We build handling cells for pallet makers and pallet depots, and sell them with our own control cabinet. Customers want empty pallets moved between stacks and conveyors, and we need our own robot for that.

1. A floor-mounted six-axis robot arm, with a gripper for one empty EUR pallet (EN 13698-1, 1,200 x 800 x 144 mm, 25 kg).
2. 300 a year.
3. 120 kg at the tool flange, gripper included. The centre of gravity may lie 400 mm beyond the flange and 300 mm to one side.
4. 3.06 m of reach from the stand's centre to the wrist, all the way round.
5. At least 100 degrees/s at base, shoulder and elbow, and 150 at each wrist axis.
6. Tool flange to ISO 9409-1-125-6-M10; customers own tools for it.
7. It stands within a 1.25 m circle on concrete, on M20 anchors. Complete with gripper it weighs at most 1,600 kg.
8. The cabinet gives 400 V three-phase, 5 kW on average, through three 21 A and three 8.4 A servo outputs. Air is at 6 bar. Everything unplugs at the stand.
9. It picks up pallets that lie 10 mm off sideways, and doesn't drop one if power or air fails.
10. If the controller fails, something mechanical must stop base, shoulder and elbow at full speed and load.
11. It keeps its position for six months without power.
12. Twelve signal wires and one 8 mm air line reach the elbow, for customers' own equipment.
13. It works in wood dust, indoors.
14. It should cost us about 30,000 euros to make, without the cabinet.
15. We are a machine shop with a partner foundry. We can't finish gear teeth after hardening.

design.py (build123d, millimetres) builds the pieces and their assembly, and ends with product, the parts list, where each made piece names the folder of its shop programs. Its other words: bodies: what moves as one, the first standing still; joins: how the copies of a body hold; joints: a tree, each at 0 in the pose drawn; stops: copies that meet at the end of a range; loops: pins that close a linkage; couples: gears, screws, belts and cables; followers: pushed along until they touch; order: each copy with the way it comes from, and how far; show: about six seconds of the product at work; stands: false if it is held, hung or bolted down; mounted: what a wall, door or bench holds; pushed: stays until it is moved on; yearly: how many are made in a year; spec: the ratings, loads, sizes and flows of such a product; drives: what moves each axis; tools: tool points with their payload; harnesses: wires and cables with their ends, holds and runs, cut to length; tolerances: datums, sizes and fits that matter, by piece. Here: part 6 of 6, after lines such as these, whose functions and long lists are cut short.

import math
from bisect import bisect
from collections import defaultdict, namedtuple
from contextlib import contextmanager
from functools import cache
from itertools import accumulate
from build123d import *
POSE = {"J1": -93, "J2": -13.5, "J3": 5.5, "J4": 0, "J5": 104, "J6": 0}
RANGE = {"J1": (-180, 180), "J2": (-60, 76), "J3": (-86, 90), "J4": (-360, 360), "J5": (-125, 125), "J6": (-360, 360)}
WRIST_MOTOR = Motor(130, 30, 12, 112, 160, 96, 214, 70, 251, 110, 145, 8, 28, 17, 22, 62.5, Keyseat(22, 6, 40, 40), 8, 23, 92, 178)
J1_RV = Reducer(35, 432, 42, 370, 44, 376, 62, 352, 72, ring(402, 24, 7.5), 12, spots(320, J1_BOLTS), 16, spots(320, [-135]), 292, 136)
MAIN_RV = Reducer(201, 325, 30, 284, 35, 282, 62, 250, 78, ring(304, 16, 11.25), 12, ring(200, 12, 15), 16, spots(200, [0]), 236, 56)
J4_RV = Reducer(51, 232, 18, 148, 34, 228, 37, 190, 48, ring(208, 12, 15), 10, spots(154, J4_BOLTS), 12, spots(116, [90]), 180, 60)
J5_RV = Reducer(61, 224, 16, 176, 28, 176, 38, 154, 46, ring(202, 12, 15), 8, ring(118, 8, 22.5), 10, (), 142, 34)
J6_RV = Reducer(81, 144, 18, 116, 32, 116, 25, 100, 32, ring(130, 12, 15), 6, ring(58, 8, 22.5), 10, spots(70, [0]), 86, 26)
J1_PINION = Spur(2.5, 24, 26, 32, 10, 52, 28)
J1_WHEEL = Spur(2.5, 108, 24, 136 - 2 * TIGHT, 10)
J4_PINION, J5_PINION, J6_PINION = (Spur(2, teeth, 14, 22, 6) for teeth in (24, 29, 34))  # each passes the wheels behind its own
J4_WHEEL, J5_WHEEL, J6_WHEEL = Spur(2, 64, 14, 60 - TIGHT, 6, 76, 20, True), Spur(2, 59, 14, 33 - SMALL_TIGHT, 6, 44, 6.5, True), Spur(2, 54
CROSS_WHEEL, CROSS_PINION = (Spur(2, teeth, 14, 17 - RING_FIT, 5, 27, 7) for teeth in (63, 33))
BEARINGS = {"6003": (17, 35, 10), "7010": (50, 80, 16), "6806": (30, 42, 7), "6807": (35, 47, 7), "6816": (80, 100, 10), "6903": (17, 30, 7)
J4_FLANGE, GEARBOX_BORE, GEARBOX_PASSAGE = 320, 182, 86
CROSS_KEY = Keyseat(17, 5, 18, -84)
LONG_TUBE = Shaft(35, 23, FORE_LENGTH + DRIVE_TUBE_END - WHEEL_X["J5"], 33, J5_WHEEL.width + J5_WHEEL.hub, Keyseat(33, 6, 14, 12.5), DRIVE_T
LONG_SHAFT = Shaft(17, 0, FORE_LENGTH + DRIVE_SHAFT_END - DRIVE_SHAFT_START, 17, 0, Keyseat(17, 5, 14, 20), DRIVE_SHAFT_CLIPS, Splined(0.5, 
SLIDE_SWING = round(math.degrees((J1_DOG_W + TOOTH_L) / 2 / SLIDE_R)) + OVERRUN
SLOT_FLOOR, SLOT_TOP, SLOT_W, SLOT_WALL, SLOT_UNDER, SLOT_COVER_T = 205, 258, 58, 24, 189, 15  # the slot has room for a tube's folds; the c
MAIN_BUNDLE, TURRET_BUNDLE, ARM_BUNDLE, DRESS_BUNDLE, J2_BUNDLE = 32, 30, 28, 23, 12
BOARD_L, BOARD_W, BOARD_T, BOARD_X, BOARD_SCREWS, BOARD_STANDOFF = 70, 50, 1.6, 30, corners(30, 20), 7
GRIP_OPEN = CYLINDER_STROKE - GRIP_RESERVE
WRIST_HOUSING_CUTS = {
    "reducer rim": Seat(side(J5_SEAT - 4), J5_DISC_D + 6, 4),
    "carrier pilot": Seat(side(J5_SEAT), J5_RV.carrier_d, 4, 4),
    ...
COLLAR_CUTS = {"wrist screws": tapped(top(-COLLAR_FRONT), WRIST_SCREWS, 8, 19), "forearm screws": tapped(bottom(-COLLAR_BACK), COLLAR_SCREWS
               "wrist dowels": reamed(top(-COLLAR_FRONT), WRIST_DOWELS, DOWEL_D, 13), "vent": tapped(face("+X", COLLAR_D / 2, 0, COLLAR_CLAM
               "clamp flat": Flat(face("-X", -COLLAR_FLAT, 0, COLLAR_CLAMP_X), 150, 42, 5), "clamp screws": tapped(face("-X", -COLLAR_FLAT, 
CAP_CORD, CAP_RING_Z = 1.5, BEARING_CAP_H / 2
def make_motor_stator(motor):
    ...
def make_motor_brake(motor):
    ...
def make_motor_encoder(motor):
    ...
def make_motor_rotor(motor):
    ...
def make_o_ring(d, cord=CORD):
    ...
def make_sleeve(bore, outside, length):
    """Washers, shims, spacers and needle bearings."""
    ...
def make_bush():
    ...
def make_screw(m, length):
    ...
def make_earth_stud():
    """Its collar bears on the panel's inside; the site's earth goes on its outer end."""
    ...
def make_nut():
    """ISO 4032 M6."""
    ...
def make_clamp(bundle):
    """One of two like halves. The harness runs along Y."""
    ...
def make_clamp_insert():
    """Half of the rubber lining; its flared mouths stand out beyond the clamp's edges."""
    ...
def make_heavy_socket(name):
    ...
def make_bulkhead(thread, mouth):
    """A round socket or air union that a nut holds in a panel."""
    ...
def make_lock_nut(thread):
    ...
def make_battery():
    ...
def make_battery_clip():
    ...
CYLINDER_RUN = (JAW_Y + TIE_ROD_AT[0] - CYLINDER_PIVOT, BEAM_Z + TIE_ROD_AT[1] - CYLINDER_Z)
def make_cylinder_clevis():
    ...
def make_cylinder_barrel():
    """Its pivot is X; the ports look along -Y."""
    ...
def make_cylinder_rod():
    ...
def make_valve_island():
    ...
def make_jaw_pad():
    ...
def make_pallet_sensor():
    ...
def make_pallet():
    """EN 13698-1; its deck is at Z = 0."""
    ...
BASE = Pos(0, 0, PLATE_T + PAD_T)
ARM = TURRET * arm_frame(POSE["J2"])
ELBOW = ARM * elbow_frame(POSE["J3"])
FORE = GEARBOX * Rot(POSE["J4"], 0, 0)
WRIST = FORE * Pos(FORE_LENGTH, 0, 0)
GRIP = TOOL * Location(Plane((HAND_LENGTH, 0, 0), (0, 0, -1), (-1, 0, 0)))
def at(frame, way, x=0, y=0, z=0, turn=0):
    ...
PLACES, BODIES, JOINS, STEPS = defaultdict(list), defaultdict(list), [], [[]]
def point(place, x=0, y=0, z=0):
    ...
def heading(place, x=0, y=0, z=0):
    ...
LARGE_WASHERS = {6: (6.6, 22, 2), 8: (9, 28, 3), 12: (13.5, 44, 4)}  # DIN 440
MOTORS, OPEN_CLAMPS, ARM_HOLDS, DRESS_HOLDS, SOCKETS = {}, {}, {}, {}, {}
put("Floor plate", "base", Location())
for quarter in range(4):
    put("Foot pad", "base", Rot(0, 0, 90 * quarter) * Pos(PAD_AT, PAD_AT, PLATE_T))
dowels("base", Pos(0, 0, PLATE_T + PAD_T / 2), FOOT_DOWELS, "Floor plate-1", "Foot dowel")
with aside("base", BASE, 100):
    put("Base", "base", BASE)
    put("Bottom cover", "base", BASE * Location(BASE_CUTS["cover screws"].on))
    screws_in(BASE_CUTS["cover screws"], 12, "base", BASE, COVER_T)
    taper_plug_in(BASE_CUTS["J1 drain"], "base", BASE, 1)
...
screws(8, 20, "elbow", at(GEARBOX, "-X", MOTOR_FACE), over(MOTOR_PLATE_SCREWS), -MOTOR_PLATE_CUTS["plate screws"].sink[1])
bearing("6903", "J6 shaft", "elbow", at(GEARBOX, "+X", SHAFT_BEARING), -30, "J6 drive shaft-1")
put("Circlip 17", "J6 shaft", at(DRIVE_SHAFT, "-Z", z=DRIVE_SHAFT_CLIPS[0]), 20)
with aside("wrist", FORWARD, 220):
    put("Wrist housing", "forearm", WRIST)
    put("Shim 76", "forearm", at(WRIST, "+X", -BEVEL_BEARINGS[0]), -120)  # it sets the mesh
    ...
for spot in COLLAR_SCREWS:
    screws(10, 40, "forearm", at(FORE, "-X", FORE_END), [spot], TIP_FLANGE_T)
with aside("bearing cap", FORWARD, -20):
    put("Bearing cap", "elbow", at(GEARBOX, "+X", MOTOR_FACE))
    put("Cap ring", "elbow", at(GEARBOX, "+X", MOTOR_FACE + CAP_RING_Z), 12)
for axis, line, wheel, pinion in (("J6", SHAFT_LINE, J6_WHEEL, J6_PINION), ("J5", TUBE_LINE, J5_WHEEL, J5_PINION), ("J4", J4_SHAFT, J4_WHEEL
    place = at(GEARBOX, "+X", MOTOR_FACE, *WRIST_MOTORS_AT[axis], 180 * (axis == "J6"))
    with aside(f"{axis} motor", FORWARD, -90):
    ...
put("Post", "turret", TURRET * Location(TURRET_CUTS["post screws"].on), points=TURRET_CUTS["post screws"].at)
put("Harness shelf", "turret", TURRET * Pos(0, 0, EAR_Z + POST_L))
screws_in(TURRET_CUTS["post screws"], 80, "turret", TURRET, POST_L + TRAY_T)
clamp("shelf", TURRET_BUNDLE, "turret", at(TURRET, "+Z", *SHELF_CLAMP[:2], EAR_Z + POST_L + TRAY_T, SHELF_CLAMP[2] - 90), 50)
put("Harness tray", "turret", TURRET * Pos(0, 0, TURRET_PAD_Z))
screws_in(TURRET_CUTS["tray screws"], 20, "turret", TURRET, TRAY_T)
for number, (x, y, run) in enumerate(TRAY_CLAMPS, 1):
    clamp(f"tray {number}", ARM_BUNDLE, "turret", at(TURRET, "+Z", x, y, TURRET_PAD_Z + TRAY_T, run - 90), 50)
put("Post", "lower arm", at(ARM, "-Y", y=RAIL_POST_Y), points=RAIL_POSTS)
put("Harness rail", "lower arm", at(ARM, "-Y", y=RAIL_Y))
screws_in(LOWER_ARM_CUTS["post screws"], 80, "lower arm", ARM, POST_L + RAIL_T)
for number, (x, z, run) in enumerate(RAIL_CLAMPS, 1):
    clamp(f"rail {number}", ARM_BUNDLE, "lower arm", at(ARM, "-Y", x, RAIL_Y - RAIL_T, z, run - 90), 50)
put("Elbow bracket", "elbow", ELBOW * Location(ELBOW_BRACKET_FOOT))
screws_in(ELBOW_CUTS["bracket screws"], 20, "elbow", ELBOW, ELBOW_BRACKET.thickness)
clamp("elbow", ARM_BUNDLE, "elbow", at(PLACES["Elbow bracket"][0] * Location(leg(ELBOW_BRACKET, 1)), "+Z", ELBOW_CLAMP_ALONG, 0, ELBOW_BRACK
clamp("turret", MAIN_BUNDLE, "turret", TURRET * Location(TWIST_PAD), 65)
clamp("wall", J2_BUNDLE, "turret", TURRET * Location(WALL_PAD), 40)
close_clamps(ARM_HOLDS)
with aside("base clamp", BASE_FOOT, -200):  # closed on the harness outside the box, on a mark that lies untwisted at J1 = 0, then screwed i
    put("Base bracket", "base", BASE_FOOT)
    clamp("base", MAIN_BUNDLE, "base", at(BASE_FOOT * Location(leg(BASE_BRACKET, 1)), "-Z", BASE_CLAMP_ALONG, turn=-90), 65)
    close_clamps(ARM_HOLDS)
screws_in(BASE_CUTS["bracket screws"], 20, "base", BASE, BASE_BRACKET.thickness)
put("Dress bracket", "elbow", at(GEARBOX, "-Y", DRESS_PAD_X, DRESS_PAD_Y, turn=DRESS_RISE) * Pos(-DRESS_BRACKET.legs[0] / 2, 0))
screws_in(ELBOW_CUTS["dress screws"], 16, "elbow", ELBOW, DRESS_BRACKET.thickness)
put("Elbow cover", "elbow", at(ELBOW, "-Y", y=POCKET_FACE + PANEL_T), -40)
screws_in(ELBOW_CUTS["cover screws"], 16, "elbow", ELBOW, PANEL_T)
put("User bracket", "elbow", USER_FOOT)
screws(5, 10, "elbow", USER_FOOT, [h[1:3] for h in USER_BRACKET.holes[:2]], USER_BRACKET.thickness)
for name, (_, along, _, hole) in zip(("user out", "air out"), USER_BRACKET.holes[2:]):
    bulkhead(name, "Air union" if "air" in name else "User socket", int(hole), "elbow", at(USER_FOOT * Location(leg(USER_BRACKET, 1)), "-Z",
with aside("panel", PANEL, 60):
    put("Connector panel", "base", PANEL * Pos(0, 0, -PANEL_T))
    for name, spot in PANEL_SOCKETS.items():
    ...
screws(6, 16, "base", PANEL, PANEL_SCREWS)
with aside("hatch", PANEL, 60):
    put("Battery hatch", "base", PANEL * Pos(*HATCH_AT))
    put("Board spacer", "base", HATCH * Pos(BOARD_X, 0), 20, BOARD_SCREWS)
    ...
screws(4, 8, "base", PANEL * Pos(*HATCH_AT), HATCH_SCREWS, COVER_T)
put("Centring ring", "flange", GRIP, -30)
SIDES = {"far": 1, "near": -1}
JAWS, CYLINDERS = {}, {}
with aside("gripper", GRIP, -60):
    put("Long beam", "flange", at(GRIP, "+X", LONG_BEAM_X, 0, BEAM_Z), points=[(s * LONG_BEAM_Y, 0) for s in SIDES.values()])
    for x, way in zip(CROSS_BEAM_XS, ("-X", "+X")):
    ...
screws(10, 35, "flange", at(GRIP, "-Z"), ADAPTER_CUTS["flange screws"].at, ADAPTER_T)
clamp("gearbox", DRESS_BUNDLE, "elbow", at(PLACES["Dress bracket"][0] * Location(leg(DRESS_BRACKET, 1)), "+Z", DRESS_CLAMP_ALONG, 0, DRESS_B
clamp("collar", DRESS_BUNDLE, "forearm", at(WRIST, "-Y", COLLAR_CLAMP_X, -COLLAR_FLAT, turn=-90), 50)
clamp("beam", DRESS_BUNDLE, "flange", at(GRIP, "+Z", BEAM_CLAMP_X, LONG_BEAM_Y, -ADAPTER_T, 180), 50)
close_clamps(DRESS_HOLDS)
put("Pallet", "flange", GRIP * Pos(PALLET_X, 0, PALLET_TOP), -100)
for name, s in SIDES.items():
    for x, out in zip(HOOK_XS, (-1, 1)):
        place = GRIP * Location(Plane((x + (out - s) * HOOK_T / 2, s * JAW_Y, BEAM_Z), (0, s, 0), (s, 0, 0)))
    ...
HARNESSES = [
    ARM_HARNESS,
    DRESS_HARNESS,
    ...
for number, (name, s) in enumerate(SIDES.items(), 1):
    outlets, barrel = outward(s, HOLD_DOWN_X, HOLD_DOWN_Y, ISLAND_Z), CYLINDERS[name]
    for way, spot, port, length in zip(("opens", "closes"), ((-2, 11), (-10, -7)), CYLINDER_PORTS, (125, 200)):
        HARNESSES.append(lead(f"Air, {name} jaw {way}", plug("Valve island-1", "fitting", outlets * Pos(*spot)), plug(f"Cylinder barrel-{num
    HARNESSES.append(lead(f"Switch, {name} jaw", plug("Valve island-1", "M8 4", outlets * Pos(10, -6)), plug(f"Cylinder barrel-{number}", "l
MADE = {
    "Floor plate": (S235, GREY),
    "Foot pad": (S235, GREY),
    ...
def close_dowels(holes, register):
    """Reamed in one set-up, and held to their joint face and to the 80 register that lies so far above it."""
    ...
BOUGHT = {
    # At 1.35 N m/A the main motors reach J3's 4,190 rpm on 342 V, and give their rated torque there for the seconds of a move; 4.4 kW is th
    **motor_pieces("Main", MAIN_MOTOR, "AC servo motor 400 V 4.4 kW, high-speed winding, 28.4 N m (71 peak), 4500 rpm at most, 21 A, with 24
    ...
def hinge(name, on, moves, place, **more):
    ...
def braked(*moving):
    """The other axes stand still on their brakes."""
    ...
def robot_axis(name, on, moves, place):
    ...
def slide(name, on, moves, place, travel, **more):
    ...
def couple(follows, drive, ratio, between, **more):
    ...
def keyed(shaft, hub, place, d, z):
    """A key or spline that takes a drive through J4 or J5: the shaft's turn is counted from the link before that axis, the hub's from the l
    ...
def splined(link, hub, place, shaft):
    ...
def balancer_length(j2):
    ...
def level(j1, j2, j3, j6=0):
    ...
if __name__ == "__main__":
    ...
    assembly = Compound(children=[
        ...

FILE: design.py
        *[place * make_o_ring(BEARINGS["6903"][1] - 0.6 * CAP_CORD, CAP_CORD) for place in PLACES["Cap ring"]],  # Cap ring
        *[place * make_motor_stator(WRIST_MOTOR) for place in PLACES["Wrist motor stator"]],  # Wrist motor stator
        *[place * make_motor_brake(WRIST_MOTOR) for place in PLACES["Wrist motor brake"]],  # Wrist motor brake
        *[place * make_motor_encoder(WRIST_MOTOR) for place in PLACES["Wrist motor encoder"]],  # Wrist motor encoder
        *[place * make_motor_rotor(WRIST_MOTOR) for place in PLACES["Wrist motor rotor"]],  # Wrist motor rotor
        *[place * make_o_ring(WRIST_MOTOR.pilot_d + 10) for place in PLACES["O ring 117"]],  # O ring 117
        *[place * make_sleeve(*LARGE_WASHERS[8]) for place in PLACES["Large washer M8"]],  # Large washer M8

        *[place * make_clamp(MAIN_BUNDLE) for place in PLACES["Harness clamp 32"]],  # Harness clamp 32
        *[place * make_clamp_insert() for place in PLACES["Clamp insert"]],  # Clamp insert
        *[place * make_clamp(TURRET_BUNDLE) for place in PLACES["Harness clamp 30"]],  # Harness clamp 30
        *[place * make_clamp(ARM_BUNDLE) for place in PLACES["Harness clamp 28"]],  # Harness clamp 28
        *[place * make_clamp(J2_BUNDLE) for place in PLACES["Harness clamp 12"]],  # Harness clamp 12
        *[place * make_clamp(DRESS_BUNDLE) for place in PLACES["Harness clamp 23"]],  # Harness clamp 23
        *[place * make_bulkhead(25, 19) for place in PLACES["User socket"]],  # User socket
        *[place * make_lock_nut(25) for place in PLACES["Lock nut M25"]],  # Lock nut M25
        *[place * make_bulkhead(20, 8) for place in PLACES["Air union"]],  # Air union
        *[place * make_lock_nut(20) for place in PLACES["Lock nut M20"]],  # Lock nut M20
        *[place * make_heavy_socket("power") for place in PLACES["Power socket"]],  # Power socket
        *[place * make_heavy_socket("signal") for place in PLACES["Signal socket"]],  # Signal socket
        *[place * make_earth_stud() for place in PLACES["Earth stud"]],  # Earth stud
        *[place * make_nut() for place in PLACES["Nut"]],  # Nut
        *[place * make_sleeve(3.2, 6, BOARD_STANDOFF) for place in PLACES["Board spacer"]],  # Board spacer
        *[place * make_battery_clip() for place in PLACES["Battery clip"]],  # Battery clip
        *[place * make_battery() for place in PLACES["Battery"]],  # Battery
        *[place * make_valve_island() for place in PLACES["Valve island"]],  # Valve island
        *[place * make_pallet_sensor() for place in PLACES["Pallet sensor"]],  # Pallet sensor
        *[place * make_bush() for place in PLACES["Jaw bush"]],  # Jaw bush
        *[place * make_cylinder_clevis() for place in PLACES["Cylinder clevis"]],  # Cylinder clevis
        *[place * make_cylinder_barrel() for place in PLACES["Cylinder barrel"]],  # Cylinder barrel
        *[place * make_cylinder_rod() for place in PLACES["Cylinder rod"]],  # Cylinder rod
        *[place * make_pallet() for place in PLACES["Pallet"]],  # Pallet
        *[place * make_jaw_pad() for place in PLACES["Jaw pad"]],  # Jaw pad
        *[place * make_screw(6, 40) for place in PLACES["Screw M6x40"]],  # Screw M6x40
        *[place * make_screw(20, 90) for place in PLACES["Screw M20x90"]],  # Screw M20x90
        *[place * make_screw(12, 40) for place in PLACES["Screw M12x40"]],  # Screw M12x40
        *[place * make_screw(16, 70) for place in PLACES["Screw M16x70"]],  # Screw M16x70
        *[place * make_screw(6, 16) for place in PLACES["Screw M6x16"]],  # Screw M6x16
        *[place * make_screw(12, 35) for place in PLACES["Screw M12x35"]],  # Screw M12x35
        *[place * make_screw(12, 45) for place in PLACES["Screw M12x45"]],  # Screw M12x45
        *[place * make_screw(12, 50) for place in PLACES["Screw M12x50"]],  # Screw M12x50
        *[place * make_screw(16, 60) for place in PLACES["Screw M16x60"]],  # Screw M16x60
        *[place * make_screw(6, 12) for place in PLACES["Screw M6x12"]],  # Screw M6x12
        *[place * make_screw(12, 30) for place in PLACES["Screw M12x30"]],  # Screw M12x30
        *[place * make_screw(12, 25) for place in PLACES["Screw M12x25"]],  # Screw M12x25
        *[place * make_screw(10, 30) for place in PLACES["Screw M10x30"]],  # Screw M10x30
        *[place * make_screw(10, 40) for place in PLACES["Screw M10x40"]],  # Screw M10x40
        *[place * make_screw(6, 25) for place in PLACES["Screw M6x25"]],  # Screw M6x25
        *[place * make_screw(5, 30) for place in PLACES["Screw M5x30"]],  # Screw M5x30
        *[place * make_screw(10, 70) for place in PLACES["Screw M10x70"]],  # Screw M10x70
        *[place * make_screw(8, 40) for place in PLACES["Screw M8x40"]],  # Screw M8x40
        *[place * make_screw(5, 12) for place in PLACES["Screw M5x12"]],  # Screw M5x12
        *[place * make_screw(5, 25) for place in PLACES["Screw M5x25"]],  # Screw M5x25
        *[place * make_screw(6, 30) for place in PLACES["Screw M6x30"]],  # Screw M6x30
        *[place * make_screw(10, 20) for place in PLACES["Screw M10x20"]],  # Screw M10x20
        *[place * make_screw(8, 35) for place in PLACES["Screw M8x35"]],  # Screw M8x35
        *[place * make_screw(8, 20) for place in PLACES["Screw M8x20"]],  # Screw M8x20
        *[place * make_screw(8, 25) for place in PLACES["Screw M8x25"]],  # Screw M8x25
        *[place * make_screw(12, 80) for place in PLACES["Screw M12x80"]],  # Screw M12x80
        *[place * make_screw(6, 65) for place in PLACES["Screw M6x65"]],  # Screw M6x65
        *[place * make_screw(6, 50) for place in PLACES["Screw M6x50"]],  # Screw M6x50
        *[place * make_screw(6, 45) for place in PLACES["Screw M6x45"]],  # Screw M6x45
        *[place * make_screw(5, 10) for place in PLACES["Screw M5x10"]],  # Screw M5x10
        *[place * make_screw(4, 10) for place in PLACES["Screw M4x10"]],  # Screw M4x10
        *[place * make_screw(3, 12) for place in PLACES["Screw M3x12"]],  # Screw M3x12
        *[place * make_screw(3, 6) for place in PLACES["Screw M3x6"]],  # Screw M3x6
        *[place * make_screw(4, 8) for place in PLACES["Screw M4x8"]],  # Screw M4x8
        *[place * make_screw(8, 80) for place in PLACES["Screw M8x80"]],  # Screw M8x80
        *[place * make_screw(6, 10) for place in PLACES["Screw M6x10"]],  # Screw M6x10
        *[place * make_screw(8, 16) for place in PLACES["Screw M8x16"]],  # Screw M8x16
        *[place * make_screw(3, 20) for place in PLACES["Screw M3x20"]],  # Screw M3x20
        *[place * make_screw(10, 35) for place in PLACES["Screw M10x35"]],  # Screw M10x35
    ])

product = {
    "name": "Six-axis pallet handling robot, 120 kg, with hook gripper",
    "yearly": 300,
    "pieces": {**{name: {"folder": name.lower().replace(" ", "_"), "material": material, "finish": finish} for name, (material, finish) in MADE.items()}, **BOUGHT},
    "bodies": dict(BODIES),
    # Keys, dowels, bushes, lip seals and the two bearings on ground shafting are drawn at nominal size; their tolerances make them tight
    # Motor plate, gear cover, trunnion, collar and cable tube are bedded in liquid gasket, which is no join
    "joins": JOINS,
    "joints": [
        robot_axis("J1", "base", "turret", J1_SHAFT),
        robot_axis("J2", "turret", "lower arm", at(ARM, "+Y")),
        robot_axis("J3", "lower arm", "elbow", at(ELBOW, "-Y")),  # the bare robot's range; the cell's program keeps the pallet off the shoulder
        robot_axis("J4", "elbow", "forearm", at(FORE, "+X", J4_FLANGE)),
        robot_axis("J5", "forearm", "wrist", at(WRIST, "+Y")),  # the bare wrist's range; this gripper leaves -115 of it
        robot_axis("J6", "wrist", "flange", J6_SHAFT),
        hinge("J1 input", "turret", "J1 input", J1_SHAFT),
        hinge("J4 input", "elbow", "J4 input", J4_SHAFT),
        hinge("J5 input", "forearm", "J5 input", J5_SHAFT),
        hinge("J6 input", "wrist", "J6 input", J6_SHAFT),
        hinge("J5 bevel", "forearm", "J5 bevel", TUBE_BEVEL),
        hinge("J5 tube", "elbow", "J5 tube", DRIVE_TUBE),
        hinge("second cross shaft", "wrist", "second cross shaft", SECOND_CROSS),
        hinge("cross wheel", "wrist", "cross wheel", FIRST_CROSS),  # it has no bearing of its own: the first cross shaft carries it
        hinge("first cross shaft", "forearm", "first cross shaft", FIRST_CROSS),
        hinge("J6 bevel", "forearm", "J6 bevel", SHAFT_BEVEL),
        hinge("J6 shaft", "elbow", "J6 shaft", DRIVE_SHAFT),
        *(hinge(f"{axis} rotor", "turret" if axis < "J3" else "elbow", f"{axis} rotor", place) for axis, (_, place, _) in MOTORS.items()),
        hinge("stop slide", "base", "stop slide", BASE * Pos(0, 0, SLOT_FLOOR), range=[-SLIDE_SWING, SLIDE_SWING]),
        hinge("balancer swing", "turret", "balancer barrel", at(BARREL, "+Y"), range=[-48, 61], after=braked("J2")),
        slide("balancer stroke", "balancer barrel", "balancer rod", BARREL, [balancer_length(j2) - balancer_length(POSE["J2"]) for j2 in (RANGE["J2"][1], 0)], after=braked("J2")),
        *(joint for name, s in SIDES.items() for joint in (
            hinge(f"{name} jaw", "flange", f"{name} jaw", at(JAWS[name], "+Z" if s > 0 else "-Z"), range=[0, 13], after=braked()),
            hinge(f"{name} cylinder", "flange", f"{name} cylinder", at(CYLINDERS[name], "-X"), range=[0, 4], after=braked()),
            slide(f"{name} grip", f"{name} cylinder", f"{name} rod", CYLINDERS[name], [0, GRIP_OPEN], after=braked()))),  # with no pallet the jaws close by GRIP_RESERVE more
    ],
    "loops": [
        {"between": ["balancer rod", "lower arm"], "at": point(ROD), "axis": heading(ROD, y=1)},
        splined("J5 tube", "J5 bevel", DRIVE_TUBE, LONG_TUBE),
        keyed("first cross shaft", "cross wheel", FIRST_CROSS, CROSS_KEY.shaft, CROSS_KEY.middle),
        splined("J6 shaft", "J6 bevel", DRIVE_SHAFT, LONG_SHAFT),
        *({"between": [f"{name} rod", f"{name} jaw"], "at": point(CYLINDERS[name], z=math.hypot(*CYLINDER_RUN)), "axis": heading(GRIP, x=1)} for name in SIDES),
    ],
    # The axes' ranges are the controller's; crush tubes or buffers stand 2 degrees beyond both ends of J1, J2 and J3.
    "stops": [
        *({"joint": f"{name} grip", "at": end, "between": pair} for k, name in enumerate(SIDES, 1)
          for end, pair in ((0, [f"Jaw pad-{2 * k}", "Pallet-1"]), (GRIP_OPEN, [f"Cylinder rod-{k}", f"Cylinder barrel-{k}"]))),
        *({"joint": "stop slide", "at": end, "between": ["Stop slide-1", f"J1 crush tube-{k}"]} for k, end in enumerate((-SLIDE_SWING, SLIDE_SWING), 1)),
    ],
    "followers": [{"joint": "stop slide", "between": ["Stop slide-1", "Turret-1"], "pushed": True}],
    "couples": [
        couple("J1 input", "J1", J1_RV.ratio, J1_PARTS[:0:-1], unit=True),
        couple("J1 rotor", "J1 input", J1_WHEEL.teeth / J1_PINION.teeth, ["J1 pinion-1", "J1 wheel-1"]),
        couple("J2 rotor", "J2", -MAIN_RV.ratio, J2_PARTS[:0:-1], unit=True),
        couple("J3 rotor", "J3", -MAIN_RV.ratio, J3_PARTS[:0:-1], unit=True),
        couple("J4 input", "J4", J4_RV.ratio, J4_PARTS[::-2], unit=True),
        couple("J4 rotor", "J4 input", J4_WHEEL.teeth / J4_PINION.teeth, ["J4 pinion-1", "J4 wheel-1"]),
        couple("J5 input", "J5", -J5_RV.ratio, J5_PARTS[::-2], unit=True),
        couple("J5 bevel", "J5 input", -1, ["J5 drive bevel-1", "J5 input bevel-1"]),
        couple("J5 rotor", "J5 tube", -J5_WHEEL.teeth / J5_PINION.teeth, ["J5 pinion-1", "J5 wheel-1"]),
        couple("J6 input", "J6", J6_RV.ratio, J6_PARTS[:0:-1], unit=True),
        couple("second cross shaft", "J6 input", 1, ["Cross shaft-2", "J6 input bevel-1"]),
        couple("cross wheel", "second cross shaft", -CROSS_PINION.teeth / CROSS_WHEEL.teeth, ["Cross wheel-1", "Cross pinion-1"]),
        couple("J6 bevel", "first cross shaft", -1, ["J6 drive bevel-1", "Cross shaft-1"]),
        couple("J6 rotor", "J6 shaft", -J6_WHEEL.teeth / J6_PINION.teeth, ["J6 pinion-1", "J6 wheel-1"]),
    ],
    # Motor torque x ratio x efficiency (0.7 to 0.8), or the reducer's rating where that is lower.
    # The J6 motor turns with J4 as well as with J5
    "drives": [
        *({"joint": axis, "by": MOTORS[axis][2][::3], "rated": rated, "peak": peak, "speed": speed, "brake": True, **more} for axis, rated, peak, speed, more in (
            ("J1", 3100, 7800, 125, {}), ("J2", 4500, 11400, 115, {}), ("J3", 4500, 11400, 125, {}),
            ("J4", 980, 2450, 182, {}), ("J5", 980, 2450, 175, {"with": "J4"}), ("J6", 520, 1030, 265, {"with": "J5"}))),
        *({"joint": f"{name} grip", "by": [f"Cylinder barrel-{k}", f"Cylinder rod-{k}"], "rated": 890, "peak": 990, "speed": 150} for k, name in enumerate(SIDES, 1)),
    ],
    "tools": [{"on": "Tool flange-1", "at": point(GRIP), "payload_kg": 120}],  # gripper and pallet are part of the payload
    # The controller stands in its own cabinet; the harness ends at the base's panel. From the cabinet come:
    #   400 V three-phase from six servo drivers, 21 A each for J1 to J3 and 8.4 A each for J4 to J6: power socket, three wires and an earth a motor;
    #   protective earth for the frame: power socket, one wire to the panel's stud;
    #   24 V, 1 A each, from the six brake outputs: power socket, two wires a motor;
    #   5 V, 0.2 A each, and the serial line of the six encoder inputs: signal socket, one screened cable an encoder;
    #   24 V, 0.5 A, two valve outputs and three inputs: user socket, gripper cable; 6 bar air: union 2, gripper hose.
    # The base's 3.6 V battery keeps the encoders' count, 0.1 mA each. The cabinet's stop circuit opens the drivers' contactor and drops the brakes.
    "harnesses": HARNESSES,
    "order": STEPS[0],
    "tolerances": {"Collar": close_dowels(COLLAR_CUTS["wrist dowels"], 2), "Wrist housing": close_dowels(WRIST_HOUSING_CUTS["collar dowels"], -2)},
    "show": [
        {"move": {**level(-93, -8, 16), "J4": 12}, "seconds": 1},
        {"move": level(-28, 8, -14, 60), "seconds": 1.6},
        {"move": level(-15, 42, -14.5, 90), "seconds": 1.5},
        {"move": {"far grip": GRIP_OPEN, "near grip": GRIP_OPEN}, "seconds": 0.5},
        {"move": {"far grip": 0, "near grip": 0}, "seconds": 0.5},
        {"move": dict.fromkeys(POSE, 0), "seconds": 2},
    ],
    "stands": False,
    "mounted": ["Floor plate-1"],
    "spec": {"grams": 1370000, "volts": 400, "watts": 5000, "mates": [["Tool flange-1", "PCD 125"]]},
}
